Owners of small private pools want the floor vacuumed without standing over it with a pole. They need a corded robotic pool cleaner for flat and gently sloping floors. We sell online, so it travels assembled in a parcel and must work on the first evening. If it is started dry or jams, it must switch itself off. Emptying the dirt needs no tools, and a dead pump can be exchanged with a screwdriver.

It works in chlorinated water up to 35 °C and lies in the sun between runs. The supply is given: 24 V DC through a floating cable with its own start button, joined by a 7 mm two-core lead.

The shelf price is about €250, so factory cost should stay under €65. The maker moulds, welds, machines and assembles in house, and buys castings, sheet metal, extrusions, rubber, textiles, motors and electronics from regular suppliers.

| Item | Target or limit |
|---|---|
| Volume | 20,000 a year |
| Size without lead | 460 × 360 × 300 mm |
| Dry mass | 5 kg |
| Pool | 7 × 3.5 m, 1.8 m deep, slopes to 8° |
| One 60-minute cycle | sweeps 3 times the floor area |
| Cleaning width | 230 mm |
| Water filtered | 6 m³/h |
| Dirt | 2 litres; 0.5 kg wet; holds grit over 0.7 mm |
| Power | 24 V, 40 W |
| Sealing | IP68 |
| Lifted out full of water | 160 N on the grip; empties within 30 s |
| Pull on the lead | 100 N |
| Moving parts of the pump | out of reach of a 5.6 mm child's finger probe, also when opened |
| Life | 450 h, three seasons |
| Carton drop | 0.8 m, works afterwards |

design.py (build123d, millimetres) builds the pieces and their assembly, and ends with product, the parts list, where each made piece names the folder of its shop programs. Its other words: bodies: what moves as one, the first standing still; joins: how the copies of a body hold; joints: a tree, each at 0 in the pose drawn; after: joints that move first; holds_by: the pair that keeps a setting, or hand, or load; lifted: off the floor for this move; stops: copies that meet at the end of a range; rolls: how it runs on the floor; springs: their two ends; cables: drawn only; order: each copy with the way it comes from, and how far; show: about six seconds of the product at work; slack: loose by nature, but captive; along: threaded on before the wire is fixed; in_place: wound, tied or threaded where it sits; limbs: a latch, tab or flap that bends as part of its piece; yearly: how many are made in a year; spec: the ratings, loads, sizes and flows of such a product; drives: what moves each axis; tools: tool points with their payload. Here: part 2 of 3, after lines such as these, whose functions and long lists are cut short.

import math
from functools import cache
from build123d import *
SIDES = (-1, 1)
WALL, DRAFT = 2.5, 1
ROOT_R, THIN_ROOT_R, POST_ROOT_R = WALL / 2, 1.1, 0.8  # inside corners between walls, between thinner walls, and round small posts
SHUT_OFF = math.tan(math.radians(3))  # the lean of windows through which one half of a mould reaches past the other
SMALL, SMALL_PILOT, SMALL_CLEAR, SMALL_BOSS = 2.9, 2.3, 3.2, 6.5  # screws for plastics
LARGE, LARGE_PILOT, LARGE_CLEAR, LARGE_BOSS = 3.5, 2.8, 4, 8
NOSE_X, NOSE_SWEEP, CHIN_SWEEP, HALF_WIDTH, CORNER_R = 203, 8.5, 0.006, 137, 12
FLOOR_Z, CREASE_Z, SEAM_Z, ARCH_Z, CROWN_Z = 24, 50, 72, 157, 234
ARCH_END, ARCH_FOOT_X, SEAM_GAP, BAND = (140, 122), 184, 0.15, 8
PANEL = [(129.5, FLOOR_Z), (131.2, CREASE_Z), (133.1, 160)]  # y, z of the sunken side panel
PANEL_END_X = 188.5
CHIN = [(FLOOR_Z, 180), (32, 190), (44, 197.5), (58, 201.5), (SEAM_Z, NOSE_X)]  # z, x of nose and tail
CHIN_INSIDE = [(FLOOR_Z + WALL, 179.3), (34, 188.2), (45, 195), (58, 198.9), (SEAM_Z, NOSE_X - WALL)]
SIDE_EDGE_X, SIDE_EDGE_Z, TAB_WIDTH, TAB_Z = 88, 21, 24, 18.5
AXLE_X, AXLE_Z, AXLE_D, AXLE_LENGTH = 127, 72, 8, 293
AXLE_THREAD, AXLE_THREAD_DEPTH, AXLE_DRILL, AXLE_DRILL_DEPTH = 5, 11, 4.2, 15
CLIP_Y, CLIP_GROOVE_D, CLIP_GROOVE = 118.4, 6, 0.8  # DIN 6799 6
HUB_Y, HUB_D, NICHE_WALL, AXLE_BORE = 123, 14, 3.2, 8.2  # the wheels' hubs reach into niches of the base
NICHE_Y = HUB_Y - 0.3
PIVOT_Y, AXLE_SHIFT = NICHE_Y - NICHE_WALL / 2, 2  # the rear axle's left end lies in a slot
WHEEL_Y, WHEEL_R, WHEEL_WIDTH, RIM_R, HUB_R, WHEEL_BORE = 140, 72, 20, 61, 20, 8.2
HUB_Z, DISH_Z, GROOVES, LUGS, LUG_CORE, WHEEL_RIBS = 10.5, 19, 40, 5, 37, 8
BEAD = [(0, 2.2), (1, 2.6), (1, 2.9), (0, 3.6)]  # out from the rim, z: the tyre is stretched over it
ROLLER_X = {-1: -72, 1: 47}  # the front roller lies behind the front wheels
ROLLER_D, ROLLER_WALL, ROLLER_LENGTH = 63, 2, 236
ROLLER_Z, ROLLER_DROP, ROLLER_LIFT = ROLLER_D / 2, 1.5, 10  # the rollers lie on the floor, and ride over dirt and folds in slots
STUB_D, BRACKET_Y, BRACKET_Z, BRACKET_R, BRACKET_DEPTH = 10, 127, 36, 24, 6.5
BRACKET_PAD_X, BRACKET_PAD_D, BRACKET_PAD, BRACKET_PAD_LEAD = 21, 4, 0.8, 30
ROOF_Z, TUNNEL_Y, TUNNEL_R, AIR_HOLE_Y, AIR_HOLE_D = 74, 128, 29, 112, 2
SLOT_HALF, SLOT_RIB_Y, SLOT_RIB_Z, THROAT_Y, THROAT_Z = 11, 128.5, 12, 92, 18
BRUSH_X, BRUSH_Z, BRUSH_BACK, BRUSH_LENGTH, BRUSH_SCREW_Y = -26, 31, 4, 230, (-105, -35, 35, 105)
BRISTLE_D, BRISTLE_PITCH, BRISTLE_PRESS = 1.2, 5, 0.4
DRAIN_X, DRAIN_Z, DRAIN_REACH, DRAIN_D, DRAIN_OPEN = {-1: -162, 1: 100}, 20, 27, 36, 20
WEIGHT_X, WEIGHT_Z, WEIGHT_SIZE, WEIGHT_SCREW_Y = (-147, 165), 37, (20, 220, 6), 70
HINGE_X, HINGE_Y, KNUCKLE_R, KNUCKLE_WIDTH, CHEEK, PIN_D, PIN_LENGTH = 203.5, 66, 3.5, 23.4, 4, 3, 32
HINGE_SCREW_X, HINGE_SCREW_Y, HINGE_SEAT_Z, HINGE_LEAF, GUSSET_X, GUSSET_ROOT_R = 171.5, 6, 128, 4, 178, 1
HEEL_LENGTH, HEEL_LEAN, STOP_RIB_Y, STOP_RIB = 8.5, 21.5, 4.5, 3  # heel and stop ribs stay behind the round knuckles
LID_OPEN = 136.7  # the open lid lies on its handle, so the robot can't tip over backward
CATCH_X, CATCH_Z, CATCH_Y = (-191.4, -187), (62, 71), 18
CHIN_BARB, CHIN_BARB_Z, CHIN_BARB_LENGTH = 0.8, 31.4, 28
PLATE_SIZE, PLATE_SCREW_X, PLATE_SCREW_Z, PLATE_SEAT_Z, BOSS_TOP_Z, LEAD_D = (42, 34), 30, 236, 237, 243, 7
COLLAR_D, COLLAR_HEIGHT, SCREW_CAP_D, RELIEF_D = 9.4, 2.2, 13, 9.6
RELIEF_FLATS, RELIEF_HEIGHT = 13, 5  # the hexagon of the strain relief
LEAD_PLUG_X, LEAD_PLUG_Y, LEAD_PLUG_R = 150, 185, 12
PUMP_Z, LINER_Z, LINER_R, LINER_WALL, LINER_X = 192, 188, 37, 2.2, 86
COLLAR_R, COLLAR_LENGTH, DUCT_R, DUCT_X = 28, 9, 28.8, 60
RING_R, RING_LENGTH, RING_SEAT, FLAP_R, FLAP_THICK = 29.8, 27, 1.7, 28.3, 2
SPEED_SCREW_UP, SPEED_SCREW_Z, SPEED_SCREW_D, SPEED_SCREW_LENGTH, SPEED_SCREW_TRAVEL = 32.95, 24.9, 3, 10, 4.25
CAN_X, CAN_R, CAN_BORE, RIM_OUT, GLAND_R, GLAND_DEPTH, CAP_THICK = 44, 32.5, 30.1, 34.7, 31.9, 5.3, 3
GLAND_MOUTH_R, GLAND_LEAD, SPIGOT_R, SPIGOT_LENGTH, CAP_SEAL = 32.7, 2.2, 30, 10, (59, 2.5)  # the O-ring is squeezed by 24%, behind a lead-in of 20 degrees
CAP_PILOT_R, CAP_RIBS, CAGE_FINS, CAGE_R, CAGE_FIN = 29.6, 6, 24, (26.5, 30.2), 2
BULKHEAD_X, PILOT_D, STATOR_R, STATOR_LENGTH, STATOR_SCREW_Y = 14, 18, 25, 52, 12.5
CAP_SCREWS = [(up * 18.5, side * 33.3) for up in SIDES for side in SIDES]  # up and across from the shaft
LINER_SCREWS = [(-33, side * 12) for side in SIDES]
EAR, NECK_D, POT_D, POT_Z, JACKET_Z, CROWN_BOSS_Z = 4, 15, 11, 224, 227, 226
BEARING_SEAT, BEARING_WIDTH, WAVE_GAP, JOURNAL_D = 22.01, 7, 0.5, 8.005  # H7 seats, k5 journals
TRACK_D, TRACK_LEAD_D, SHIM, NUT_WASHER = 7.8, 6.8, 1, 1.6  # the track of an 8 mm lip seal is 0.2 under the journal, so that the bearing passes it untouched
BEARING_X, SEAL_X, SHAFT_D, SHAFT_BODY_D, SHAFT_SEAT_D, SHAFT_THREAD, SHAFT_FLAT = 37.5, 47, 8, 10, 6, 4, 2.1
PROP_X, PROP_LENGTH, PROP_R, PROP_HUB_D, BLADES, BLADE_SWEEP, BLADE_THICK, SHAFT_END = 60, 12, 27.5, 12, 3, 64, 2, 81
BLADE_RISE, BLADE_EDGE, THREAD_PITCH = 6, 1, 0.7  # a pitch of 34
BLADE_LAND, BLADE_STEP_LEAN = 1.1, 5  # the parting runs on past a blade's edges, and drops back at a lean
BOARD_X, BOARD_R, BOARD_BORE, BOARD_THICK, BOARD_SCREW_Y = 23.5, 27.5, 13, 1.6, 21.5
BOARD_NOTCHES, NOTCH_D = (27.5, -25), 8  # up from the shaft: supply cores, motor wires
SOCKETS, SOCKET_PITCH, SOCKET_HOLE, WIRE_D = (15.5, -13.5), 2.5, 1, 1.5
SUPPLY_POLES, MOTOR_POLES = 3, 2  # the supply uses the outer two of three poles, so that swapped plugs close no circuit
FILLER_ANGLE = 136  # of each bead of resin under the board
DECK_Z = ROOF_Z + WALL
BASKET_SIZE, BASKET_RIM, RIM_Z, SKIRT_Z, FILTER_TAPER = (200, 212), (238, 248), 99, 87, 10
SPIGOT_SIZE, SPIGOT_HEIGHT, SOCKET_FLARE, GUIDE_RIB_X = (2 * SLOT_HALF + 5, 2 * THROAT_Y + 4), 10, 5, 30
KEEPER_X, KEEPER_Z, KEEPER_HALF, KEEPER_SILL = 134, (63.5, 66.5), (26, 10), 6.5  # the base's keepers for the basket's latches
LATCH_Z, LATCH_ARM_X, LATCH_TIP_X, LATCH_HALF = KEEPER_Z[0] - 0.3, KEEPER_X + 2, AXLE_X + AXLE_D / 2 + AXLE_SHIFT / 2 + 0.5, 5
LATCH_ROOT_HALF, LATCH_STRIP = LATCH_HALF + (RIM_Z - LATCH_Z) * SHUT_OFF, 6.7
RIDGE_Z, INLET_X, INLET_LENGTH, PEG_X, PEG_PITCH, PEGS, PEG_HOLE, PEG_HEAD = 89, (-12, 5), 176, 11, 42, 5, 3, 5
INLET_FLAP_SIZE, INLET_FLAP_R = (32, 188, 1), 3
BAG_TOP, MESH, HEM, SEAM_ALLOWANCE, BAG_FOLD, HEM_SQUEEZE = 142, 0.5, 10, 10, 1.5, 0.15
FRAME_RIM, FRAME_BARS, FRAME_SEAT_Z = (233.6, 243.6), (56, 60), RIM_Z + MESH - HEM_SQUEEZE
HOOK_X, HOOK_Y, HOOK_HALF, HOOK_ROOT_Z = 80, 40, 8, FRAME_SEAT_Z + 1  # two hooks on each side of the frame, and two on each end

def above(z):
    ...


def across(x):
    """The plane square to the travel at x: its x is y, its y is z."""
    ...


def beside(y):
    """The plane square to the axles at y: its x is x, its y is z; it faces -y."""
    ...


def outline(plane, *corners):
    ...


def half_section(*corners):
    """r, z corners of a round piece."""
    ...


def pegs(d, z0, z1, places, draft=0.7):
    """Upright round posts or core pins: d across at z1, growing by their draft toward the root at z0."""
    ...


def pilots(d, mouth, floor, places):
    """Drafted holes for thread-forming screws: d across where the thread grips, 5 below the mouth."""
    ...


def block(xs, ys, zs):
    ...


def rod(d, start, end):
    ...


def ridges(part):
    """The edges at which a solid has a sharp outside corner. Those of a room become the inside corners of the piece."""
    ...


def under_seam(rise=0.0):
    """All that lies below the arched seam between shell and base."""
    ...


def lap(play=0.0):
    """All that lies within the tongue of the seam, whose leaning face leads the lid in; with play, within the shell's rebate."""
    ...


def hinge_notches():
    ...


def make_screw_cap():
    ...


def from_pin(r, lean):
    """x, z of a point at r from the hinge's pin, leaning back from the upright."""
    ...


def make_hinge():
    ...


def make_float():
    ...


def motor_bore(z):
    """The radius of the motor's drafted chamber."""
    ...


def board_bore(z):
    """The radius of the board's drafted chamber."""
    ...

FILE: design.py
def make_motor_cap():
    bearing, seal, posts = BEARING_X - CAN_X, SEAL_X - CAN_X, DUCT_X - CAN_X
    floor = bearing + BEARING_WIDTH + WAVE_GAP
    with BuildPart() as cap:
        with BuildSketch():
            Circle(RIM_OUT)
            with Locations(*CAP_SCREWS, *LINER_SCREWS):
                Circle(4.5)
        extrude(amount=CAP_THICK)
        revolve(half_section((28, 0), (GLAND_R - 0.15, 0), (GLAND_R - 0.15, -GLAND_LEAD), (SPIGOT_R, -GLAND_LEAD), (SPIGOT_R, -GLAND_DEPTH), (CAP_PILOT_R, -GLAND_DEPTH - 1), (CAP_PILOT_R - 0.05, 0.8 - SPIGOT_LENGTH),
                             (CAP_PILOT_R - 0.35, -SPIGOT_LENGTH), (28.15, -SPIGOT_LENGTH)), Axis.Z)
        rib = extrude(half_section((CAP_PILOT_R - 0.5, -GLAND_DEPTH), (SPIGOT_R, -GLAND_DEPTH), (SPIGOT_R, 1.8 - SPIGOT_LENGTH), (CAP_PILOT_R - 0.5, -SPIGOT_LENGTH)), 0.5, both=True, mode=Mode.PRIVATE)
        with PolarLocations(0, CAP_RIBS):  # they centre the cap before the O-ring enters, and crush in a bore that is tight
            add(rib)
        with BuildSketch(above(CAP_THICK)):  # fins 5 apart keep a finger from the propeller when the lid is open
            with PolarLocations(sum(CAGE_R) / 2, CAGE_FINS, 180 / CAGE_FINS):
                Rectangle(CAGE_R[1] - CAGE_R[0], CAGE_FIN)
        extrude(amount=posts - CAP_THICK - 0.3, taper=0.6)
        add(pegs(26.6, 0, bearing, [(0, 0)], DRAFT) + pegs(23.8, CAP_THICK, seal + 7, [(0, 0)], DRAFT) + pegs(SMALL_BOSS, CAP_THICK, posts, LINER_SCREWS))
        roots = cap.edges().filter_by(GeomType.CIRCLE).filter_by_position(Axis.Z, -0.1, CAP_THICK + 0.1).filter_by(lambda edge: edge.is_closed)
        fillet(roots.filter_by(lambda edge: SMALL_BOSS < edge.radius < CAP_PILOT_R), ROOT_R)  # of the spigot and both seats
        fillet(cap.edges().filter_by(GeomType.CIRCLE).filter_by_position(Axis.Z, 1, CAP_THICK + 0.1).filter_by(lambda edge: edge.is_closed and edge.radius < SMALL_BOSS), POST_ROOT_R)  # of the posts
        revolve(half_section((0, bearing), (11.4, bearing), (BEARING_SEAT / 2, bearing + 0.5), (BEARING_SEAT / 2, floor), (8.5, floor), (8.5, floor + 0.5), (7, floor + 0.5),  # seat of a 608 and its wave washer
                             (7, seal), (9.48, seal), (9.48, seal + 6.5), (9.9, seal + 7), (0, seal + 7)), Axis.Z, mode=Mode.SUBTRACT)  # seat of a lip seal 8 x 19 x 7
        add(pegs(SMALL_CLEAR, 0, CAP_THICK, CAP_SCREWS, 0) + pilots(SMALL_PILOT, posts, CAP_THICK - 0.5, LINER_SCREWS), mode=Mode.SUBTRACT)
    return cap.part


NUT_X, SHOULDER_X, TRACK_X = PROP_X + PROP_LENGTH, PROP_X - SHIM, BEARING_X + BEARING_WIDTH + 1
THREAD_X = NUT_X + 1.1  # the thread runs out under the washer
SHAFT_TIP = [(SHAFT_THREAD / 2 - 0.5, SHAFT_END), (SHAFT_THREAD / 2, SHAFT_END - 0.5), (SHAFT_THREAD / 2, NUT_X),  # the nut draws its washer against steel, so that it can't crush the propeller
             (SHAFT_SEAT_D / 2 - 0.1, NUT_X), (SHAFT_SEAT_D / 2, NUT_X - 0.3), (SHAFT_SEAT_D / 2, SHOULDER_X)]
SHAFT_JOURNAL = [(TRACK_LEAD_D / 2, SHOULDER_X), (TRACK_D / 2, SHOULDER_X - 1.5), (TRACK_D / 2, TRACK_X), (JOURNAL_D / 2, TRACK_X - 0.5), (JOURNAL_D / 2, BEARING_X),
                 (SHAFT_BODY_D / 2 - 0.3, BEARING_X), (SHAFT_BODY_D / 2, BEARING_X - 1)]
SHAFT_PROFILE = SHAFT_TIP + SHAFT_JOURNAL


def make_shaft():
    with BuildPart() as shaft:
        revolve(half_section((0, SHAFT_END), *SHAFT_PROFILE, *[(r, -z) for r, z in SHAFT_PROFILE[::-1]], (0, -SHAFT_END)), Axis.Z)
        add([block((SHAFT_FLAT, 5), (-5, 5), (end * (PROP_X + 1), end * NUT_X)) for end in SIDES], mode=Mode.SUBTRACT)  # flats that drive the propellers
    return shaft.part


def blade_sections(tip, whole=False):
    """Radial sections of one blade, from its leading to its trailing edge: the whole blade, or all that lies under its middle face."""
    sections = []
    reach, lean = (1, 0) if whole else (BLADE_LAND, BLADE_STEP_LEAN)
    for step in (-1, -0.5, 0, 0.5, 1):
        along = step * reach
        z, half = (PROP_LENGTH + BLADE_RISE * along) / 2, (BLADE_THICK - (BLADE_THICK - BLADE_EDGE) * along ** 2) / 2
        low, high = (z - half, z + half) if whole else (-1, z)
        section = outline(Plane.XZ, (5, low), (tip, low), (tip, high), (5, high))
        sections.append(section.rotate(Axis((0, 0, z), (1, 0, 0)), step * lean).rotate(Axis.Z, BLADE_SWEEP * along / 2))
    return sections


def make_propeller():
    with BuildPart() as blade:
        loft(blade_sections(PROP_R + 2, whole=True))
        add(pegs(2 * PROP_R, 0, PROP_LENGTH, [(0, 0)], 0), mode=Mode.INTERSECT)
    with BuildPart() as root:  # under a blade the hub is drafted the other way
        loft(blade_sections(PROP_HUB_D))
        add(pegs(PROP_HUB_D + 0.4, PROP_LENGTH, 0, [(0, 0)]), mode=Mode.INTERSECT)
    with BuildPart() as propeller:
        add(pegs(PROP_HUB_D, 0, PROP_LENGTH, [(0, 0)]))
        with PolarLocations(0, BLADES):
            add(blade.part)
            add(root.part)
        add(pegs(SHAFT_SEAT_D + 0.06, 0, 1.5, [(0, 0)], 0) + pegs(SHAFT_SEAT_D + 0.06, 0, 0.3, [(0, 0)], 45), mode=Mode.SUBTRACT)
        with BuildSketch():
            Circle(SHAFT_SEAT_D / 2 + 0.03)
            split(bisect_by=across(SHAFT_FLAT + 0.03), keep=Keep.BOTTOM)
        extrude(amount=PROP_LENGTH, taper=-0.55, mode=Mode.SUBTRACT)
    return propeller.part


def poles(count, x=0.0):
    """The places of a socket's pins."""
    return [(x, (k - (count - 1) / 2) * SOCKET_PITCH) for k in range(count)]


def make_board():
    with BuildPart() as board:
        with BuildSketch():
            Circle(BOARD_R)
            Circle(BOARD_BORE / 2, mode=Mode.SUBTRACT)
            with Locations(*[(x, 0) for x in BOARD_NOTCHES]):
                Circle(NOTCH_D / 2, mode=Mode.SUBTRACT)
            with Locations(*[(0, side * BOARD_SCREW_Y) for side in SIDES]):
                Circle(SMALL_CLEAR / 2, mode=Mode.SUBTRACT)
            with Locations(*poles(SUPPLY_POLES, SOCKETS[0]), *poles(MOTOR_POLES, SOCKETS[1])):
                Circle(SOCKET_HOLE / 2, mode=Mode.SUBTRACT)
        extrude(amount=BOARD_THICK)
    return board.part


# ---------------------------------------------------------------- base and running gear

BRACKET_SCREWS = [(ROLLER_X[x], y * (BRACKET_Y - BRACKET_DEPTH / 2)) for x in SIDES for y in SIDES]
WEIGHT_SCREWS = [(x, side * WEIGHT_SCREW_Y) for x in WEIGHT_X for side in SIDES]
AIR_HOLES = [(x, side * AIR_HOLE_Y) for x in ROLLER_X.values() for side in SIDES]
BRUSH_SCREWS = [(BRUSH_X, y) for y in BRUSH_SCREW_Y]
DRAINS = [(x + DRAIN_REACH, 0) for x in DRAIN_X.values()]
THROAT_TOP = DECK_Z + SPIGOT_HEIGHT + 1


def base_plan(z, nose, inset=0.0):
    half = HALF_WIDTH - inset - (ARCH_Z - z) * math.tan(math.radians(DRAFT))
    corner = nose - NOSE_SWEEP - CHIN_SWEEP * max(SEAM_Z - z, 0) ** 2
    with BuildSketch(above(z)) as sketch:
        with BuildLine():
            for end in SIDES:
                ThreePointArc((end * corner, -end * half), (end * nose, 0), (end * corner, end * half))
                Line((end * corner, end * half), (-end * corner, end * half))
        make_face()
        fillet(sketch.vertices(), CORNER_R - inset)
    return sketch.sketch


def tub(chin, inset, band):
    """The base's body, or the room in it, with the side panels sunk below the band that follows the seam."""
    with BuildPart() as sunken:
        add(under_seam(-band))
        if inset:  # inside, the panels run up to the seam at their ends, so that their round corners do too
            extrude([outline(Plane.XZ, *[(end * x, z) for x, z in ((PANEL_END_X, CREASE_Z), (NOSE_X, CREASE_Z), (NOSE_X, SEAM_Z + BAND), (PANEL_END_X + 0.8, SEAM_Z + BAND))]) for end in SIDES], WHEEL_Y, both=True)
    with BuildPart() as panels:
        for side in SIDES:
            (y0, z0), (y1, z1), top = [(y - inset, z) for y, z in PANEL]
            section = outline(Plane.YZ, *[(side * y, z) for y, z in ((2 * y0 - y1, 2 * z0 - z1), (y1, z1), top, (150, top[1]), (150, 2 * z0 - z1))])
            if inset:  # inside, the crease is blended
                section = section.fillet_2d(60, section.vertices().group_by(Axis.Z)[1])
            extrude(section, NOSE_X + 10, both=True)
        add(sunken.part, mode=Mode.INTERSECT)
    with BuildPart() as body:
        loft([base_plan(z, nose, inset) for z, nose in chin])
        loft([base_plan(z, chin[-1][1], inset) for z in (SEAM_Z, ARCH_Z + 5)])
        add(panels.part, mode=Mode.SUBTRACT)
    return body.part


def tunnel(end, grow, bottom):
    """The room for one roller, or the wall round it: straight toward the slot, round toward the axle."""
    reach, top, r = abs(ROLLER_X[end]) + ROLLER_D / 2 + 2 + grow, ROOF_Z + grow, TUNNEL_R + grow
    with BuildSketch(Plane.XZ) as sketch:
        Polygon((0 if grow else SLOT_HALF + 1.9, bottom), (reach + 1, bottom), (reach, top), (0 if grow else SLOT_HALF + 2.6, top), align=None)
        fillet(sketch.vertices().group_by(Axis.Y)[-1].sort_by(Axis.X)[-1], r)
    return sketch.sketch.face() if end > 0 else sketch.sketch.face().mirror(Plane.YZ)


def throat_span():
    """All that lies between the ends of the throat. They lean, since the halves of the mould shut on each other there."""
    end = [(THROAT_Y - (THROAT_TOP - z) * SHUT_OFF, z) for z in (0, THROAT_TOP)]
    return extrude(outline(Plane.YZ, *end, *[(-y, z) for y, z in end[::-1]]), SLOT_HALF + 1, both=True, mode=Mode.PRIVATE)


def throat():
    """The suction slot from its lips up to the basket."""
    with BuildPart() as slot:
        for z in (THROAT_TOP, SLOT_RIB_Z - 1):
            with BuildSketch(above(THROAT_Z)):
                Rectangle(2 * SLOT_HALF - 0.2, 2 * THROAT_Y)
            extrude(amount=z - THROAT_Z, taper=-0.6)
        add(throat_span(), mode=Mode.INTERSECT)
    return slot.part


def niches(grow=0.0):
    """The room for the wheels' hubs, open below, or the wall round it."""
    back = NICHE_Y - NICHE_WALL * bool(grow)
    with BuildPart() as arches:
        with BuildSketch(Plane.XZ):
            for end in SIDES:
                half = HUB_D / 2 + 1.5 + AXLE_SHIFT * (end > 0) + grow
                with Locations((end * AXLE_X, AXLE_Z)):
                    Circle(half)
                    Polygon((-half - 0.6, FLOOR_Z - 1 - AXLE_Z), (half + 0.6, FLOOR_Z - 1 - AXLE_Z), (half, 0), (-half, 0), align=None)
        extrude(amount=WHEEL_Y, both=True)
        extrude(outline(Plane.YZ, (0.75 - back, 0), (back - 0.75, 0), (back + 0.75, 2 * AXLE_Z), (-0.75 - back, 2 * AXLE_Z)), NOSE_X, both=True, mode=Mode.SUBTRACT)
        fillet(ridges(arches.part).filter_by_position(Axis.Y, -back - 1, back + 1).filter_by_position(Axis.Z, FLOOR_Z, ARCH_Z), ROOT_R + grow)
    return arches.part


def axle_hole(end, side, length=10):
    """The hole for one end of an axle, from inside the niche's wall outward."""
    with BuildPart() as hole:
        with BuildSketch(beside(side * (CLIP_Y + 0.5))):
            with Locations((end * AXLE_X, AXLE_Z)):
                if end > 0 > side:
                    SlotCenterToCenter(2 * AXLE_SHIFT + AXLE_D - AXLE_BORE, AXLE_BORE)
                else:
                    Circle(AXLE_BORE / 2)
        extrude(amount=-side * length)
    return hole.part


def catch_window(grow=0.0):
    """The way of the steel that forms the underside of the catch. Its front and back lean, where it shuts on the core."""
    with BuildPart() as window:
        for drop in (0, CATCH_Z[0]):
            with BuildSketch(above(CATCH_Z[0] - drop)):
                with Locations((sum(CATCH_X) / 2, 0)):
                    Rectangle(CATCH_X[1] - CATCH_X[0] + 2 * (grow + drop * SHUT_OFF), 2 * (CATCH_Y + grow + drop * math.tan(math.radians(0.6))))
        loft()
    return window.part


def chin(rise=0.0):
    """The solid within the base's lower part, moved up."""
    with BuildPart() as body:
        loft([base_plan(z, nose) for z, nose in CHIN])
    return body.part.moved(Location((0, 0, rise)))


def make_chin_plug():
    """Shuts the window under the catch, so that the pump draws no water there."""
    with BuildPart() as stopper:
        add(catch_window(0.15))
        add(chin(-0.5), mode=Mode.INTERSECT)
        add(chin(6), mode=Mode.SUBTRACT)
    with BuildPart() as plug:
        with BuildSketch(above(FLOOR_Z)):
            with Locations((sum(CATCH_X) / 2, 0)):
                RectangleRounded(CATCH_X[1] - CATCH_X[0] + 5.6, 2 * CATCH_Y + 4, 1.5)
        extrude(amount=20)
        add(chin(-1.8), mode=Mode.INTERSECT)
        add(chin(), mode=Mode.SUBTRACT)
        add(stopper.part)
        back, z = CATCH_X[1] + (CATCH_Z[0] - CHIN_BARB_Z) * SHUT_OFF, CHIN_BARB_Z  # a barb catches over the window's back edge
        extrude(outline(Plane.XZ, (back - 1, z), (back + CHIN_BARB, z), (back + CHIN_BARB, z + 0.3), (back - 0.2, z + 2.2), (back - 1, z + 2.2)), CHIN_BARB_LENGTH / 2, both=True)
    return plug.part


def spigot_plan(z, less):
    with BuildSketch(above(z)) as sketch:
        RectangleRounded(*grown(SPIGOT_SIZE, -less), 2 - less)
    return sketch.sketch


def guide_rib(x, side):
    """Its ramp leads the basket on to the spigot."""
    face, top = BASKET_RIM[1] / 2 + 0.4, RIM_Z + 26
    with BuildPart() as rib:
        extrude(outline(across(x), *[(side * y, z) for y, z in ((face - 0.3, ROOF_Z), (HALF_WIDTH, ROOF_Z), (HALF_WIDTH, top), (face + 6, top), (face, RIM_Z))]), 2, both=True)
        extrude(outline(Plane.XZ, (x - 1.1, ROOF_Z), (x + 1.1, ROOF_Z), (x + 0.6, top), (x - 0.6, top)), HALF_WIDTH, both=True, mode=Mode.INTERSECT)
    return rib.part


def keeper(end):
    """A hook of the basket catches under its bar, so that the basket's lift leaves the rear axle free to steer."""
    with BuildPart() as plate:
        for z, half in zip((FLOOR_Z, KEEPER_Z[1]), KEEPER_HALF):
            with BuildSketch(above(z)):
                with Locations((end * KEEPER_X, 0)):
                    Rectangle(WALL + 2 * (KEEPER_Z[1] - z) * math.tan(math.radians(0.6)), 2 * half)
        loft()
    return plate.part


def keeper_window(end):
    """The way of the steel that reaches up through a drain to the keeper's bar. It leans, where it shuts on the core."""
    with BuildPart() as window:
        for drop in (0, KEEPER_Z[0] - FLOOR_Z + 1):
            with BuildSketch(above(KEEPER_Z[0] - drop)):
                with Locations((end * KEEPER_X, 0)):
                    Rectangle(*grown((WALL + 0.5, 2 * LATCH_HALF + 4), drop * SHUT_OFF))
        loft()
    return window.part


def stop_ribs():
    """The ribs on which the heels of the hinges land."""
    tip = from_pin(HEEL_LENGTH, HEEL_LEAN + LID_OPEN)
    corners = [(-4, -2), (0, 0), tip, (tip[0] - 0.4, tip[1] - 2), (-7.5, -20)]
    return [extrude(outline(beside(side * HINGE_Y + y * STOP_RIB_Y), *[(HINGE_X + x, SEAM_Z + z) for x, z in corners]), STOP_RIB / 2, both=True, mode=Mode.PRIVATE) for side in SIDES for y in SIDES]


def make_base():
    cheeks = [side * (KNUCKLE_WIDTH + CHEEK + 0.6) / 2 for side in SIDES]
    with BuildPart() as pocket:  # tunnels and the ends of the suction slot
        extrude([tunnel(end, 0, SLOT_RIB_Z - 1) for end in SIDES], TUNNEL_Y + 1, both=True)
        extrude(outline(Plane.XZ, (-SLOT_HALF - 0.1, SLOT_RIB_Z - 1), (SLOT_HALF + 0.1, SLOT_RIB_Z - 1), (SLOT_HALF - 0.55, ROOF_Z), (0.55 - SLOT_HALF, ROOF_Z)), TUNNEL_Y + 1, both=True)
        extrude(outline(Plane.YZ, (-TUNNEL_Y - 0.2, 0), (TUNNEL_Y + 0.2, 0), (TUNNEL_Y - 0.5, DECK_Z), (0.5 - TUNNEL_Y, DECK_Z)), AXLE_X, both=True, mode=Mode.INTERSECT)
        fillet(ridges(pocket.part).filter_by_position(Axis.Z, SLOT_RIB_Z, DECK_Z), ROOT_R)
        add(throat_span(), mode=Mode.SUBTRACT)
    with BuildPart() as room:
        add(tub(CHIN_INSIDE, WALL, BAND - 3))
        fillet(ridges(room.part).filter_by_position(Axis.Z, SKIRT_Z, ARCH_Z), ROOT_R)  # the ledge behind the band
        extrude([tunnel(end, WALL, FLOOR_Z) for end in SIDES], HALF_WIDTH, both=True, mode=Mode.SUBTRACT)
        add(niches(WALL), mode=Mode.SUBTRACT)
        fillet(ridges(room.part).filter_by(lambda edge: edge.center().Z < (RIM_Z if abs(edge.center().X) < GUSSET_X else CATCH_Z[0])), ROOT_R)  # floor, chins, deck and niches
        add(pegs(LARGE_BOSS, FLOOR_Z, WEIGHT_Z, WEIGHT_SCREWS) + [keeper(end) for end in SIDES], mode=Mode.SUBTRACT)
        fillet(room.edges(Select.NEW), ROOT_R)
        loft([spigot_plan(DECK_Z + z, less) for z, less in ((0, 0), (SPIGOT_HEIGHT - 2, 0.1), (SPIGOT_HEIGHT, 0.9))], ruled=True, mode=Mode.SUBTRACT)  # spigot that locates the basket
        fillet(ridges(room.part).filter_by_position(Axis.Z, DECK_Z - 1, DECK_Z + 1), ROOT_R)
        for x, side in ((x * GUIDE_RIB_X, side) for x in SIDES for side in SIDES):
            add(guide_rib(x, side), mode=Mode.SUBTRACT)
        (front, back), (under, top) = CATCH_X, CATCH_Z
        extrude(outline(Plane.XZ, (front, under), (back, under), (back - 0.1, top - 1.5), (back - 1.3, top), (front + 0.12, top)), CATCH_Y + 1, both=True, mode=Mode.SUBTRACT)
        for side in SIDES:
            y = side * (CATCH_Y + 0.9)
            extrude(outline(above(top), (-NOSE_X - 5, y - 0.9), (back + 2, y - 0.9), (back + 2, y + 0.9), (-NOSE_X - 5, y + 0.9)), top - FLOOR_Z, dir=(0, 0, -1), taper=-0.6, mode=Mode.SUBTRACT)
        gussets = [(cheek, SEAM_Z - 0.5, 1.4) for cheek in cheeks] + [(side * STOP_RIB_Y, SEAM_Z - KNUCKLE_R - 1.2, 0.9) for side in SIDES]  # behind the hinge knuckles, and behind their stop ribs
        for y, z, half in ((side * HINGE_Y + y, z, half) for side in SIDES for y, z, half in gussets):
            extrude(outline(above(z), (GUSSET_X, y - half), (NOSE_X, y - half), (NOSE_X, y + half), (GUSSET_X, y + half)), z - FLOOR_Z + 0.5, dir=(0, 0, -1), taper=-0.6, mode=Mode.SUBTRACT)
        roots = ridges(room.part).filter_by_position(Axis.Y, -THROAT_Y, THROAT_Y).filter_by_position(Axis.Z, FLOOR_Z, CATCH_Z[0])
        fillet(roots.filter_by(lambda edge: abs(edge.center().X) > GUSSET_X - 1), GUSSET_ROOT_R)  # of the gussets, and of the ribs that carry the catch
    with BuildPart() as edge:  # the side walls reach below the floor, with a tab beside each roller
        with BuildSketch(Plane.XZ):
            Polygon((1 - SIDE_EDGE_X, SIDE_EDGE_Z), (SIDE_EDGE_X - 1, SIDE_EDGE_Z), (SIDE_EDGE_X, FLOOR_Z), (-SIDE_EDGE_X, FLOOR_Z), align=None)
            with Locations(*[(x, TAB_Z) for x in ROLLER_X.values()]):
                Rectangle(TAB_WIDTH, SIDE_EDGE_Z - TAB_Z, align=(Align.CENTER, Align.MIN))
        extrude(amount=HALF_WIDTH, both=True)
        extrude(outline(Plane.YZ, (-SLOT_RIB_Y, SLOT_RIB_Z), (SLOT_RIB_Y, SLOT_RIB_Z), (PANEL[0][0], FLOOR_Z), (-PANEL[0][0], FLOOR_Z)), NOSE_X, both=True, mode=Mode.INTERSECT)
        Box(2 * NOSE_X, 2 * TUNNEL_Y - 0.4, 2 * FLOOR_Z, mode=Mode.SUBTRACT)
    with BuildPart() as drains:  # the keepers' legs stand on sills that reach into them
        add(pegs(DRAIN_D, FLOOR_Z, FLOOR_Z + WALL, DRAINS, 0))
        with Locations(*[(end * KEEPER_X, 0, FLOOR_Z) for end in SIDES]):
            Box(KEEPER_SILL, DRAIN_D, 4 * WALL, mode=Mode.SUBTRACT)
        add([keeper_window(end) for end in SIDES])
    with BuildPart() as base:
        add(tub(CHIN, 0, BAND))
        add(under_seam(), mode=Mode.INTERSECT)
        add(lap())
        extrude(outline(Plane.YZ, (-SLOT_RIB_Y, SLOT_RIB_Z), (SLOT_RIB_Y, SLOT_RIB_Z), (PANEL[0][0], FLOOR_Z), (-PANEL[0][0], FLOOR_Z)), SLOT_HALF + 2.2, both=True)
        add([edge.part, *stop_ribs()])
        add(room.part, mode=Mode.SUBTRACT)
        add(hinge_notches(), mode=Mode.SUBTRACT)
        for y in (side * HINGE_Y for side in SIDES):  # hinge knuckles
            ends = (y - KNUCKLE_WIDTH / 2 - 0.3, y + KNUCKLE_WIDTH / 2 + 0.3)
            add([block((190, 210), ends, (SEAM_Z - 2.3, SEAM_Z)), rod(2 * KNUCKLE_R + 0.6, *[(HINGE_X, end, SEAM_Z) for end in ends])], mode=Mode.SUBTRACT)
            with BuildSketch(*[beside(y + cheek) for cheek in cheeks]):
                with Locations((HINGE_X, SEAM_Z)):
                    Circle(KNUCKLE_R)
                Polygon((198.5, SEAM_Z - 14), (HINGE_X + 2.5, SEAM_Z - 2.4), (HINGE_X, SEAM_Z), (199, SEAM_Z), align=None)
            extrude(amount=CHEEK / 2, both=True)
        with BuildSketch(*[beside(cheek) for cheek in cheeks]):  # lugs of the drain flaps
            with Locations(*[(x, DRAIN_Z) for x in DRAIN_X.values()]):
                Circle(KNUCKLE_R)
                Polygon((-3.4, -0.5), (3.4, -0.5), (4.2, FLOOR_Z - DRAIN_Z), (-4.2, FLOOR_Z - DRAIN_Z), align=None)
        extrude(amount=CHEEK / 2, both=True)
        add([pocket.part, niches()], mode=Mode.SUBTRACT)
        add([block((-SLOT_HALF - 0.1, SLOT_HALF + 0.1), (side * AIR_HOLE_Y, side * HALF_WIDTH), (0, FLOOR_Z)) for side in SIDES], mode=Mode.SUBTRACT)  # the slot is open at its ends
        add(throat(), mode=Mode.SUBTRACT)
        add(pegs(LARGE_BOSS, ROOF_Z, BRUSH_Z, BRUSH_SCREWS))  # posts that carry the brush beside the slot
        fillet(base.edges(Select.LAST).filter_by(GeomType.CIRCLE).group_by(Axis.Z)[-1], ROOT_R)
        add([catch_window(), drains.part] + pegs(SMALL_CLEAR, ROOF_Z, DECK_Z, BRACKET_SCREWS, 0)
            + pilots(SMALL_PILOT, BRUSH_Z, BRUSH_Z + 11, BRUSH_SCREWS) + pegs(4, DECK_Z, BRUSH_Z + 13, BRUSH_SCREWS) + pilots(LARGE_PILOT, WEIGHT_Z, FLOOR_Z + 1.8, WEIGHT_SCREWS), mode=Mode.SUBTRACT)
        add(pegs(AIR_HOLE_D, ROOF_Z, DECK_Z, AIR_HOLES, 0), mode=Mode.SUBTRACT)  # let the air out of the tunnels as it sinks
        pins = [(HINGE_X, side * HINGE_Y, SEAM_Z) for side in SIDES] + [(x, 0, DRAIN_Z) for x in DRAIN_X.values()]
        add([axle_hole(end, side) for end in SIDES for side in SIDES] + [rod(PIN_D - 0.05, (x, y - PIN_LENGTH / 2, z), (x, y + PIN_LENGTH / 2, z)) for x, y, z in pins], mode=Mode.SUBTRACT)
    return base.part

def make_wheel():
    slope, hub = (DISH_Z - HUB_Z) / (RIM_R - HUB_R), HUB_Y - WHEEL_Y
    with BuildPart() as wheel:
        revolve(half_section((WHEEL_BORE / 2 + 0.4, hub), (HUB_D / 2 - 0.3, hub), (HUB_D / 2, 3.5), (12.3, 3.5), (12.5, HUB_Z - 2.8), (HUB_R + 0.3, HUB_Z - 2.8), (RIM_R - 2.8, DISH_Z - 3.4), (RIM_R - 2.5, 0), (RIM_R - 0.05, 0),
                             *[(RIM_R + out, z) for out, z in BEAD], (RIM_R - 0.2, DISH_Z - 0.6), (RIM_R - 0.8, DISH_Z), (HUB_R, HUB_Z), (10.2, HUB_Z), (10, 6), (WHEEL_BORE / 2, 6), (WHEEL_BORE / 2, hub + 0.5)), Axis.Z)
        groove = extrude(half_section((HUB_R, HUB_Z - 1.2), (RIM_R + 1, DISH_Z - 1.2 + slope), (RIM_R + 1, DISH_Z + 1), (HUB_R, HUB_Z + 1)), 0.6, both=True, mode=Mode.PRIVATE)
        rib = extrude(half_section((11, 4), (RIM_R - 2, 13), (RIM_R - 2, DISH_Z - 3), (HUB_R, HUB_Z - 2), (11, HUB_Z - 2)), 0.75, both=True, mode=Mode.PRIVATE)
        with PolarLocations(0, WHEEL_RIBS, 180 / GROOVES):
            add(rib)
        with PolarLocations(0, GROOVES):
            add(groove, mode=Mode.SUBTRACT)
    return wheel.part


def make_tyre():
    grip = RIM_R - 0.7
    with BuildPart() as tyre:
        revolve(half_section((grip + 0.2, 0), (WHEEL_R - 0.6, 0), (WHEEL_R, 0.8), (WHEEL_R - 0.2, WHEEL_WIDTH - 1), (WHEEL_R - 1.2, WHEEL_WIDTH), (RIM_R + 2, WHEEL_WIDTH),
                             (RIM_R + 1.4, 12), (grip, 11), *[(grip + 0.15 + out, z) for out, z in BEAD[::-1]]), Axis.Z)
        notch = loft([outline(across(x), (-half, floor), (half, floor), (half + 7, floor + 12), (-half - 7, floor + 12)) for x, half, floor in ((WHEEL_R + 1, 15.5, 10), (RIM_R - 8, 11, 16))], mode=Mode.PRIVATE)
        with PolarLocations(0, LUGS):
            add(notch, mode=Mode.SUBTRACT)
        revolve(half_section((65.2, 0), (69, 0), (68.8, 7.5), (65.4, 7.5)), Axis.Z, mode=Mode.SUBTRACT)  # cored from behind
        core = revolve(half_section((65.4, 7.5), (68.8, 7.5), (68.6, 16.5), (65.6, 16.5)), Axis.Z, LUG_CORE, mode=Mode.PRIVATE)
        with PolarLocations(0, LUGS, 180 / LUGS - LUG_CORE / 2):
            add(core, mode=Mode.SUBTRACT)
    return tyre.part


def make_retainer():
    with BuildPart() as retainer:
        revolve(half_section((2.65, 0), (9.5, 0), (9.4, 4.5), (8.8, 5), (7.6, 5), (6.2, 2), (2.65, 2)), Axis.Z)
    return retainer.part


def make_axle():
    r, end, point = AXLE_D / 2, AXLE_LENGTH / 2, AXLE_DRILL / 2 / math.tan(math.radians(59))
    half = [(0, end - AXLE_DRILL_DEPTH - point), (AXLE_DRILL / 2, end - AXLE_DRILL_DEPTH), (AXLE_DRILL / 2, end - AXLE_THREAD_DEPTH), (AXLE_THREAD / 2, end - AXLE_THREAD_DEPTH), (AXLE_THREAD / 2, end),
            (r - 0.4, end), (r, end - 0.4), (r, CLIP_Y + CLIP_GROOVE), (CLIP_GROOVE_D / 2, CLIP_Y + CLIP_GROOVE), (CLIP_GROOVE_D / 2, CLIP_Y), (r, CLIP_Y)]
    with BuildPart() as axle:
        revolve(half_section(*half, *[(x, -z) for x, z in half[::-1]]), Axis.Z)
    return axle.part


def make_roller_tube():
    with BuildPart() as tube:
        with BuildSketch():
            Circle(ROLLER_D / 2)
            Circle(ROLLER_D / 2 - ROLLER_WALL, mode=Mode.SUBTRACT)
        extrude(amount=ROLLER_LENGTH / 2, both=True)
    return tube.part


def make_roller_plug():
    r, seat, stub, tip = ROLLER_D / 2, ROLLER_D / 2 - ROLLER_WALL - 0.03, STUB_D / 2, BRACKET_Y - ROLLER_LENGTH / 2 - 0.7
    with BuildPart() as plug:
        revolve(half_section((0, tip), (stub - 0.6, tip), (stub - 0.06, tip - 0.6), (stub, 2), (r - 3, 2), (r - 2.9, 1.4), (r, 1.4), (r, 0), (seat, 0), (seat, -2.8), (seat - 0.1, -11), (seat - 0.6, -12),
                             (seat - 2, -12), (seat - 2.2, 0), (stub - 2.1, 0), (stub - 2.2, tip - 2), (0, tip - 2)), Axis.Z)
        with BuildSketch():  # the roller floods through these
            with PolarLocations(r - 8, 6, 30):
                Circle(3)
        extrude(amount=2, mode=Mode.SUBTRACT)
    return plug.part


def make_roller_bracket():
    """Its z points inward along the roller, its y up. It ends as high as the slot's lips, so that it clears the crest of a slope."""
    r, top, play = BRACKET_R, ROOF_Z - BRACKET_Z, 0.2
    low, high = ROLLER_Z - ROLLER_DROP + play - BRACKET_Z, ROLLER_Z + ROLLER_LIFT - play - BRACKET_Z
    with BuildPart() as bracket:
        revolve(half_section((0, 0), (r, 0), (r - 0.1, BRACKET_DEPTH), (r - 2, BRACKET_DEPTH), (r - 2.1, 2.2), (0, 2.2)), Axis.Z)
        with BuildSketch():  # lug for the screw, and the wall of the slot in which the roller floats
            with Locations((0, r - 1.5)):
                Rectangle(7, top - r + 1.5, align=(Align.CENTER, Align.MIN))
            with Locations((0, (low + high) / 2)):
                SlotCenterToCenter(high - low, STUB_D + 5, rotation=90)
        extrude(amount=BRACKET_DEPTH, taper=0.5)
        chamfer(bracket.edges().sort_by(Axis.Y)[-1], 0.6)  # clears the round corner of the tunnel
        with BuildSketch():
            with Locations((0, (low + high) / 2)):
                SlotCenterToCenter(high - low, STUB_D + 2 * play - 0.12, rotation=90)
        extrude(amount=BRACKET_DEPTH, taper=-0.55, mode=Mode.SUBTRACT)
        add(rod(SMALL_PILOT, (0, top + 1, BRACKET_DEPTH / 2), (0, top - 13, BRACKET_DEPTH / 2)), mode=Mode.SUBTRACT)
        pads = [(side * BRACKET_PAD_X, 0) for side in SIDES]  # they bear on the tunnel's wall, so that the bracket can't turn on its screw and pinch the roller
        add(pegs(BRACKET_PAD_D, 0, -BRACKET_PAD, pads, BRACKET_PAD_LEAD))
    return bracket.part


def make_brush():
    """Its long, soft bristles are drawn straight; with the wheels' play they press 0.6 into the floor, and bend aside under about 0.3 N in all."""
    with BuildPart() as brush:
        with BuildSketch():
            SlotOverall(BRUSH_LENGTH, 8, rotation=90)
            with Locations(*[(0, y) for y in BRUSH_SCREW_Y]):
                Circle(SMALL_CLEAR / 2, mode=Mode.SUBTRACT)
        extrude(amount=-BRUSH_BACK, taper=DRAFT)
        row = [place.position.Y for place in GridLocations(0, BRISTLE_PITCH, 1, BRUSH_LENGTH // BRISTLE_PITCH - 1).local_locations]
        add(pegs(BRISTLE_D, -BRUSH_BACK, -BRISTLE_PRESS - BRUSH_Z, [(0, y) for y in row if min(abs(y - screw) for screw in BRUSH_SCREW_Y) > 4]))
    return brush.part


def make_drain_flap():
    seat, heel = FLOOR_Z - DRAIN_Z, 7
    stop = (seat - heel * math.sin(math.radians(DRAIN_OPEN))) / math.cos(math.radians(DRAIN_OPEN))
    with BuildPart() as flap:
        with BuildSketch(above(seat)):
            with Locations((DRAIN_REACH, 0)):
                Circle(DRAIN_D / 2 + 3.5)
            with Locations((6, 0)):
                Rectangle(12, KNUCKLE_WIDTH)
        extrude(amount=-2)
        with BuildSketch(Plane.XZ):
            Circle(2.9)
            Polygon((0, seat), (-heel, stop), (-heel, 0), (0, -1), (2.9, 0), (3.2, seat), align=None)
        extrude(amount=KNUCKLE_WIDTH / 2, both=True)
        add(rod(PIN_D + 0.3, (0, -KNUCKLE_WIDTH, 0), (0, KNUCKLE_WIDTH, 0)), mode=Mode.SUBTRACT)
    return flap.part


def make_trim_weight():  # two of them, under the floats' lift, sink the robot upright and level with about 5 N
    with BuildPart() as weight:
        Box(*WEIGHT_SIZE, align=(Align.CENTER, Align.CENTER, Align.MIN))
        with Locations(*[(0, side * WEIGHT_SCREW_Y) for side in SIDES]):
            Hole(LARGE_CLEAR / 2)
    return weight.part


# ---------------------------------------------------------------- filter

def tray(z, size, r, height, taper=FILTER_TAPER):
    """A drafted box with round corners that narrows away from z."""
    with BuildPart() as box:
        with BuildSketch(Plane((0, 0, z), x_dir=(1, 0, 0), z_dir=(0, 0, height))):
            RectangleRounded(*size, r)
        extrude(amount=abs(height), taper=taper)
    return box.part


def grown(size, by):
    return [side + 2 * by for side in size]


PEG_PLACES = [(PEG_X, PEG_PITCH * (k - PEGS // 2)) for k in range(PEGS)]
HOOK_PLACES = [Location((0, 0, 0), (0, 0, turn)) * Location((side * along, width / 2))  # on the edge of the frame's rim: x runs along it, y outward
               for turns, along, width in (((0, 180), HOOK_X, FRAME_RIM[1]), ((90, 270), HOOK_Y, FRAME_RIM[0])) for turn in turns for side in SIDES]


def latch_taper(foot):
    """All that lies between the sides of the latches' arms, which widen above the hooks, where the halves of the mould shut on each other."""
    side = [(LATCH_HALF, foot), (LATCH_HALF, LATCH_Z), (LATCH_ROOT_HALF, RIM_Z)]
    return extrude(outline(Plane.YZ, *side, *[(-y, z) for y, z in side[::-1]]), NOSE_X, both=True, mode=Mode.PRIVATE)


def latch():
    """The rear latch. Its hook passes clear of the axle and catches under the keeper; a pinch of the tab bends the two strips and swings it clear."""
    face, back, parting, gap = LATCH_ARM_X + 0.35, LATCH_ARM_X + 3.4, RIM_Z - 0.8, LATCH_ROOT_HALF + 0.3
    with BuildPart() as hook:
        with BuildSketch(across(LATCH_TIP_X)):
            with Locations((0, LATCH_Z - 1.2)):
                Rectangle(2 * LATCH_HALF, 2.4)
            with Locations(*[(side * (LATCH_HALF - 1), LATCH_Z - 7) for side in SIDES]):
                Rectangle(2, 12)
        extrude(amount=LATCH_ARM_X - LATCH_TIP_X + 1)
        extrude(outline(Plane.XZ, (LATCH_TIP_X, LATCH_Z), (back, LATCH_Z), (back, LATCH_Z - 12), (LATCH_ARM_X, LATCH_Z - 12), (LATCH_TIP_X, LATCH_Z - 1)), LATCH_HALF, both=True, mode=Mode.INTERSECT)
    with BuildPart() as lever:
        extrude(outline(Plane.XZ, (LATCH_ARM_X, LATCH_Z), (LATCH_ARM_X + 0.15, LATCH_Z - 12), (back - 0.9, LATCH_Z - 12), (back, parting), (face, parting)), gap, both=True)
        add(latch_taper(LATCH_Z - 12), mode=Mode.INTERSECT)
        extrude(outline(Plane.XZ, (face, RIM_Z - 1.6), (back, RIM_Z - 1.6), (back, RIM_Z), (back - 0.5, RIM_Z + 16), (face + 0.3, RIM_Z + 16), (face, RIM_Z)), gap + LATCH_STRIP, both=True)
        add([hook.part] + [block((BASKET_RIM[0] / 2 - 1, face), (side * gap, side * (gap + LATCH_STRIP)), (RIM_Z - 1.6, RIM_Z)) for side in SIDES])
    return lever.part


def make_basket(staked=True):
    socket = grown(SPIGOT_SIZE, 0.4)
    with BuildPart() as basket:
        add(tray(RIM_Z, BASKET_RIM, 8, SKIRT_Z - RIM_Z, DRAFT))
        add(tray(SKIRT_Z, grown(BASKET_RIM, -2), 6, RIM_Z - 2 - SKIRT_Z, DRAFT), mode=Mode.SUBTRACT)
        add(tray(RIM_Z, grown(BASKET_SIZE, 2), 16, DECK_Z - RIM_Z))
        add(tray(RIM_Z, BASKET_SIZE, 14, DECK_Z + 2 - RIM_Z), mode=Mode.SUBTRACT)
        for wall, mode in ((2, Mode.ADD), (0, Mode.SUBTRACT)):  # the inlet stands above the dirt, and its flared socket finds the spigot
            flare = SOCKET_FLARE + 1.4 * wall
            add([tray(DECK_Z, grown(socket, wall), 2.4 + wall, RIDGE_Z - 2 + wall - DECK_Z, DRAFT), tray(DECK_Z, grown(socket, flare), 2.4 + flare, flare - wall + 0.5, 45)], mode=mode)
        over_flap = RIDGE_Z + INLET_FLAP_SIZE[2]  # the pegs are melted down to heads over the inlet flap
        add(pegs(PEG_HOLE, RIDGE_Z, over_flap, PEG_PLACES, 0) + pegs(PEG_HEAD if staked else PEG_HOLE, over_flap, over_flap + (0.8 if staked else 0.8 * (PEG_HEAD / PEG_HOLE) ** 2), PEG_PLACES, 0))
        add(block(INLET_X, (-INLET_LENGTH / 2, INLET_LENGTH / 2), (RIDGE_Z - 3, RIDGE_Z)), mode=Mode.SUBTRACT)
        slot = outline(Plane.YZ, (-3.6, RIM_Z), (1.4, RIM_Z), (0.1, RIM_Z - 2), (0.1, RIM_Z - 2.5), (-3.6, RIM_Z - 2.5))  # chamfered for the frame's hooks
        extrude([place * slot for place in HOOK_PLACES], HOOK_HALF + 0.3, both=True, mode=Mode.SUBTRACT)
        with PolarLocations(0, 2):
            add(latch())
    return basket.part


def bag_section(grow):
    """x, z of the corners of the bag's inside, from hem to hem, or of a section that much larger."""
    foot = BASKET_SIZE[0] / 2 + grow / math.cos(math.radians(FILTER_TAPER))
    top = foot - (BAG_TOP + grow - RIM_Z) * math.tan(math.radians(FILTER_TAPER))
    return [(-foot, RIM_Z), (-top, BAG_TOP + grow), (top, BAG_TOP + grow), (foot, RIM_Z)]


def bag_form(grow):
    """The room for the bag in its frame, or one that much larger."""
    half, top = BASKET_SIZE[1] / 2 + grow, BAG_TOP + grow
    foot = half + (top - RIM_Z) * math.tan(math.radians(3))
    with BuildPart() as body:
        with BuildSketch(Plane.XZ) as section:
            Polygon(*bag_section(grow)[::-1], align=None)
            fillet(section.vertices().group_by(Axis.Y)[-1], BAG_FOLD + grow)
        extrude(amount=foot + 1, both=True)
        extrude(outline(Plane.YZ, (-foot, RIM_Z), (foot, RIM_Z), (half, top), (-half, top)), BASKET_SIZE[0], both=True, mode=Mode.INTERSECT)
    return body.part


def make_bag():
    """The panel that runs from hem to hem over the top; an end is sewn into each side. All are cut on a heated rule, which seals their edges."""
    _, _, (top, top_z), (foot, _) = bag_section(MESH / 2)
    hem, hem_z, foot = BASKET_SIZE[0] / 2 + HEM, RIM_Z + MESH / 2, foot - MESH / 2 * math.tan(math.radians(FILTER_TAPER))
    with BuildPart() as bag:
        with BuildSketch(Plane.XZ):
            with BuildLine() as middle:
                Polyline((-hem, hem_z), (-foot, hem_z), (-top, top_z), (top, top_z), (foot, hem_z), (hem, hem_z))
                fillet(middle.vertices().group_by(Axis.Y)[-1], BAG_FOLD + MESH / 2)
                fillet(middle.vertices().sort_by(Axis.X)[1:-1].group_by(Axis.Y)[0], 1.5 * MESH)
            trace(line_width=MESH)
        extrude(amount=BASKET_SIZE[1] / 2 + MESH, both=True)
    return bag.part


def bag_end_edges():
    """x, z of the corners of the flat face of the bag's end, where its folds begin."""
    _, _, (top, top_z), (foot, _) = bag_section(-2 * MESH)
    foot -= 2 * MESH * math.tan(math.radians(FILTER_TAPER))
    return [(-foot, RIM_Z + 2 * MESH), (foot, RIM_Z + 2 * MESH), (top, top_z), (-top, top_z)]


def fold(start, end, out, way, width):
    """A strip of mesh that turns square along this edge of the bag's end, whose middle face it leaves going out."""
    frame = Plane(start, x_dir=out, z_dir=end - start)
    turn = round(frame.y_dir.dot(Vector(way)))
    with BuildPart() as strip:
        with BuildSketch(frame):
            with BuildLine():
                CenterArc((0, turn * 1.5 * MESH), 1.5 * MESH, -90 * turn, 90 * turn)
                Line((1.5 * MESH, turn * 1.5 * MESH), (1.5 * MESH, turn * width))
            trace(line_width=MESH)
        extrude(amount=(end - start).length)
    return strip.part


def make_bag_end():
    """The right end; the left one is the same piece, turned round. Its seam allowances fold inward, its hem outward."""
    y, wing = (BASKET_SIZE[1] + MESH) / 2, BASKET_SIZE[0] / 2 + HEM
    corners = [Vector(x, y, z) for x, z in bag_end_edges()]
    with BuildPart() as panel:
        extrude(outline(beside(y), *bag_end_edges()), MESH / 2, both=True)
        for start, end in zip(corners[1:], corners[2:] + corners[:1]):
            along = (end - start).normalized()
            add(fold(start + along * BAG_FOLD, end - along * BAG_FOLD, (along.Z, 0, -along.X), (0, -1, 0), SEAM_ALLOWANCE))
        add([fold(*corners[:2], (0, 0, -1), (0, 1, 0), HEM), block((-wing, wing), (y + 4 * MESH, y + HEM), (RIM_Z, RIM_Z + MESH))])
    return panel.part


def hook_taper(foot):
    """All that lies between the sides of a hook of the frame, which narrows toward its barb, where the halves of the mould shut on each other."""
    side = [(HOOK_HALF - (HOOK_ROOT_Z - foot) * SHUT_OFF, foot), (HOOK_HALF, HOOK_ROOT_Z), (HOOK_HALF, BAG_TOP)]
    return extrude(outline(Plane.XZ, *side, *[(-half, z) for half, z in side[::-1]]), NOSE_X, both=True, mode=Mode.PRIVATE)


def make_bag_frame():
    """Its rim squeezes the bag's hem on to the basket."""
    seat, edge = FRAME_SEAT_Z, FRAME_RIM[1] / 2
    with BuildPart() as bars:
        for plane, pitch in zip((Plane.XZ, Plane.YZ), FRAME_BARS):
            for at in (-pitch, 0, pitch):
                extrude(outline(plane, (at - 4.5, seat), (at + 4.5, seat), (at + 2.5, BAG_TOP + 5), (at - 2.5, BAG_TOP + 5)), edge, both=True)
        add(bag_form(3), mode=Mode.INTERSECT)
    with BuildPart() as hook:  # it catches under the basket's skirt, and has a pull tab
        corners = [(-2, seat + 1), (-2, seat + 2.4), (-1.8, seat + 14), (-0.3, seat + 14), (0, seat), (0.1, SKIRT_Z), (1.5, SKIRT_Z), (1.5, SKIRT_Z - 0.8), (-0.9, SKIRT_Z - 5), (-1.7, SKIRT_Z - 5)]
        extrude(outline(Plane.YZ, *corners), HOOK_HALF + 1, both=True)
        add(hook_taper(SKIRT_Z - 5), mode=Mode.INTERSECT)
    with BuildPart() as frame:
        with BuildSketch(above(seat)):
            RectangleRounded(*FRAME_RIM, 8)
        extrude(amount=2.4)
        add(bars.part)
        add(bag_form(MESH + 0.3), mode=Mode.SUBTRACT)
        with Locations(*HOOK_PLACES):
            add(hook.part)
    return frame.part


def make_inlet_flap():
    with BuildPart() as flap:
        with BuildSketch():
            RectangleRounded(*INLET_FLAP_SIZE[:2], INLET_FLAP_R)
            with Locations(*PEG_PLACES):
                Circle(PEG_HOLE / 2, mode=Mode.SUBTRACT)
        extrude(amount=INLET_FLAP_SIZE[2])
    return flap.part


# ---------------------------------------------------------------- bought pieces

def ring_of(bore, outside, length):
    with BuildPart() as ring:
        revolve(half_section((bore / 2, 0), (outside / 2, 0), (outside / 2, length), (bore / 2, length)), Axis.Z)
    return ring.part


def make_pan_screw(d, length, head, height, point):
    with BuildPart() as screw:
        revolve(half_section((0, -length), (d * (0.1 if point > d / 2 else 0.38), -length), (d / 2, point - length), (d / 2, 0), (head / 2, 0), (head / 2, height * 0.55), (head * 0.33, height), (0, height)), Axis.Z)
        with BuildSketch(above(height)):
            Rectangle(d, d / 5)
            Rectangle(d / 5, d)
        extrude(amount=-height / 2, mode=Mode.SUBTRACT)
    return screw.part


def make_tapping_screw(d, length):
    return make_pan_screw(d, length, 1.9 * d, 0.83 * d, 0.8 * d)


def make_hub_screw():
    with BuildPart() as screw:
        with BuildSketch(Plane.XZ):
            with BuildLine():
                Polyline((1.9, 2.75), (0, 2.75), (0, -10), (1.9, -10), (2.5, -9.4), (2.5, 0), (4.75, 0), (4.75, 0.4))
                RadiusArc((4.75, 0.4), (1.9, 2.75), -5)
            make_face()
        revolve(axis=Axis.Z)
        with BuildSketch(above(2.75)):
            RegularPolygon(1.5, 6, major_radius=False)
        extrude(amount=-1.6, mode=Mode.SUBTRACT)
    return screw.part


def make_lock_nut():
    with BuildPart() as nut:
        with BuildSketch():
            RegularPolygon(3.5, 6, major_radius=False)
        extrude(amount=3.2)
        add(pegs(5.6, 3.2, 5, [(0, 0)], 15))
        Hole(SHAFT_THREAD / 2)
    return nut.part


def make_e_clip():
    with BuildPart() as clip:
        with BuildSketch():
            Circle(6)
            Circle(CLIP_GROOVE_D / 2, mode=Mode.SUBTRACT)
            with Locations((4, 0)):
                Rectangle(8, 5.3, mode=Mode.SUBTRACT)
        extrude(amount=0.7)
    return clip.part


def make_pin(d, length):
    r, knurl = d / 2, d / 2 + 0.02  # the crests of its knurl, 0.25 over the shank, are drawn as a plain band
    with BuildPart() as pin:
        revolve(half_section((0, 0), (0.8 * r, 0), (r, 0.2 * r), (r, length - 3.4), (knurl, length - 3.2), (knurl, length - 0.2 * r), (0.8 * r, length), (0, length)), Axis.Z)
    return pin.part


def make_set_screw():
    r = SPEED_SCREW_D / 2
    with BuildPart() as screw:
        revolve(half_section((0, 0), (r - 0.2, 0), (r, -0.2), (r, 0.5 - SPEED_SCREW_LENGTH), (r - 0.5, -SPEED_SCREW_LENGTH), (0, -SPEED_SCREW_LENGTH)), Axis.Z)
        with BuildSketch():
            RegularPolygon(0.75, 6, major_radius=False)
        extrude(amount=-2, mode=Mode.SUBTRACT)
    return screw.part


def make_o_ring(bore, cord):
    with BuildPart() as ring:
        Torus((bore + cord) / 2, cord / 2)
    return ring.part


def make_lip_seal():
    """Its rubber case is 0.3 over the seat, and its open side faces the water."""
    with BuildPart() as seal:
        revolve(half_section((4.6, 0), (9.5, 0), (9.65, 1), (9.65, 7), (7.8, 7), (7.8, 1.8), (5.8, 1.8), (5.8, 6), (4.5, 6), (3.7, 4.8), (4.6, 2.4), (3.7, 0.8)), Axis.Z)
    return seal.part


def make_stator():
    """Steel can with its ferrite magnets, and the end plate that carries the brushes."""
    with BuildPart() as stator:
        revolve(half_section((16.6, -STATOR_LENGTH), (STATOR_R, -STATOR_LENGTH), (STATOR_R, 0), (PILOT_D / 2 - 0.05, 0), (PILOT_D / 2 - 0.05, 2), (6, 2), (6, -7), (8.2, -7), (8.2, -16), (16.6, -16)), Axis.Z)
        add(pegs(3, 0, -7, [(0, side * STATOR_SCREW_Y) for side in SIDES], 0), mode=Mode.SUBTRACT)
    return stator.part


def make_armature():
    """Wound lamination stack and commutator."""
    with BuildPart() as armature:
        bore = (SHAFT_BODY_D - 0.04) / 2
        revolve(half_section((bore, -36), (11, -36), (14, -32), (16, -32), (16, -8), (14, -8), (11, -4), (8, -4), (8, 6), (bore, 6)), Axis.Z)
    return armature.part


def make_socket(count):
    half = count * SOCKET_PITCH / 2 + 0.4
    with BuildPart() as socket:
        add(block((-2.9, 2.9), (-half - 0.8, half + 0.8), (0, 7)))
        add([block((-2.1, 2.1), (-half, half), (2, 7)), block((2, 3), (-1, 1), (3, 7))], mode=Mode.SUBTRACT)
        add(pegs(SOCKET_HOLE - 0.1, 0, -3.2, poles(count), 0))
    return socket.part


def make_plug(count):
    half = count * SOCKET_PITCH / 2 + 0.42
    with BuildPart() as plug:
        add([block((-2.12, 2.12), (-half, half), (2, 9.5)), block((2, 2.8), (-0.9, 0.9), (3.2, 9.5))])
    return plug.part


def make_grommet():
    """The strain relief that is moulded on to the lead. The cable plate holds its hexagon, so that no pull or twist reaches the resin."""
    with BuildPart() as grommet:
        with BuildSketch():
            RegularPolygon(RELIEF_FLATS / 2, 6, major_radius=False)
        extrude(amount=RELIEF_HEIGHT)
        add(pegs(RELIEF_D, 0, BOSS_TOP_Z - CROWN_Z, [(0, 0)], 0))
        Hole(LEAD_D / 2)
    return grommet.part


def make_potting():
    """It buries the end of the jacket and the roots of the cores."""
    with BuildPart() as resin:
        add(pegs(POT_D, 0, CROWN_Z - POT_Z, [(0, 0)], 0))
        add(pegs(LEAD_D, JACKET_Z - POT_Z, CROWN_Z - POT_Z, [(0, 0)], 0) + pegs(WIRE_D, 0, CROWN_Z - POT_Z, [(0, side * SOCKET_PITCH / 2) for side in SIDES], 0), mode=Mode.SUBTRACT)
    return resin.part


def make_heat_bridge():
    """Resin between stator and housing takes the motor's 6 W out to the water; the cores pass in its gap."""
    front, back = SPIGOT_LENGTH + 1 - CAN_X, BULKHEAD_X - 2
    with BuildPart() as bridge:
        revolve(half_section((STATOR_R, front), (motor_bore(front) - 0.02, front), (motor_bore(back) - 0.02, back), (STATOR_R, back)).rotate(Axis.Z, 30), Axis.Z, 300)
    return bridge.part


def make_gap_filler():
    """Two beads of it lead the board's 2.3 W from its ground plane to the wetted wall, which keeps it within 20 K of the water."""
    floor, top = BULKHEAD_X + WALL, BOARD_X + BOARD_THICK + 2
    with BuildPart() as filler:
        section = half_section((PILOT_D / 2 + 0.5, floor), (board_bore(floor) - 0.02, floor), (board_bore(top) - 0.02, top), (BOARD_R, top), (BOARD_R, BOARD_X), (PILOT_D / 2 + 0.5, BOARD_X))
        section = section.fillet_2d(ROOT_R, section.vertices().group_by(Axis.Z)[0].sort_by(Axis.X)[-1:])
        revolve(section.rotate(Axis.Z, 90 - FILLER_ANGLE / 2), Axis.Z, FILLER_ANGLE)
        add(pegs(SMALL_BOSS, floor, BOARD_X, [(0, BOARD_SCREW_Y)]) + pegs(5.6, floor, floor + 2.4, [(0, STATOR_SCREW_Y)], 0), mode=Mode.SUBTRACT)
    return filler.part


def make_lead_plug():
    with BuildPart() as plug:
        revolve(half_section((0, 0), (4.5, 0), (6, 18), (9, 20), (9, 44), (LEAD_PLUG_R, 45), (LEAD_PLUG_R, 62), (8, 62), (8, 68), (6.5, 68), (6.5, 58), (0, 58)), Axis.Z)
        add(pegs(1.5, 58, 66, [(0, side * 2.5) for side in SIDES], 0) + [block((5.3, 7), (-1, 1), (58, 68))])
    return plug.part


# ---------------------------------------------------------------- the product

def at(plane, x=0.0, y=0.0, z=0.0):
    return plane.location * Location((x, y, z))


def downward(x, y, z):
    return Location((x, y, z), (180, 0, 0))


def on_axle(x, side, y, z=AXLE_Z, turn=0.0):
    """The frame on an axle at y from the middle; its z points to that side."""
    return Plane((x, side * y, z), x_dir=(math.cos(math.radians(turn)), 0, math.sin(math.radians(turn))), z_dir=(0, side, 0)).location


CORNERS = [(x, y) for x in SIDES for y in SIDES]
BOARD_TOP = BOARD_X + BOARD_THICK
FLAP_SEAT_X = LINER_X + RING_LENGTH

if __name__ == "__main__":
    small, short, large = make_tapping_screw(SMALL, 13), make_tapping_screw(SMALL, 9.5), make_tapping_screw(LARGE, 16)
    wheel, tyre, retainer, axle, hub_screw, e_clip = make_wheel(), make_tyre(), make_retainer(), make_axle(), make_hub_screw(), make_e_clip()
    tube, roller_plug, bracket, pin = make_roller_tube(), make_roller_plug(), make_roller_bracket(), make_pin(PIN_D, PIN_LENGTH)
    hinge, foam, washer, screw_cap = make_hinge(), make_float(), ring_of(4.3, 12, 1), make_screw_cap()
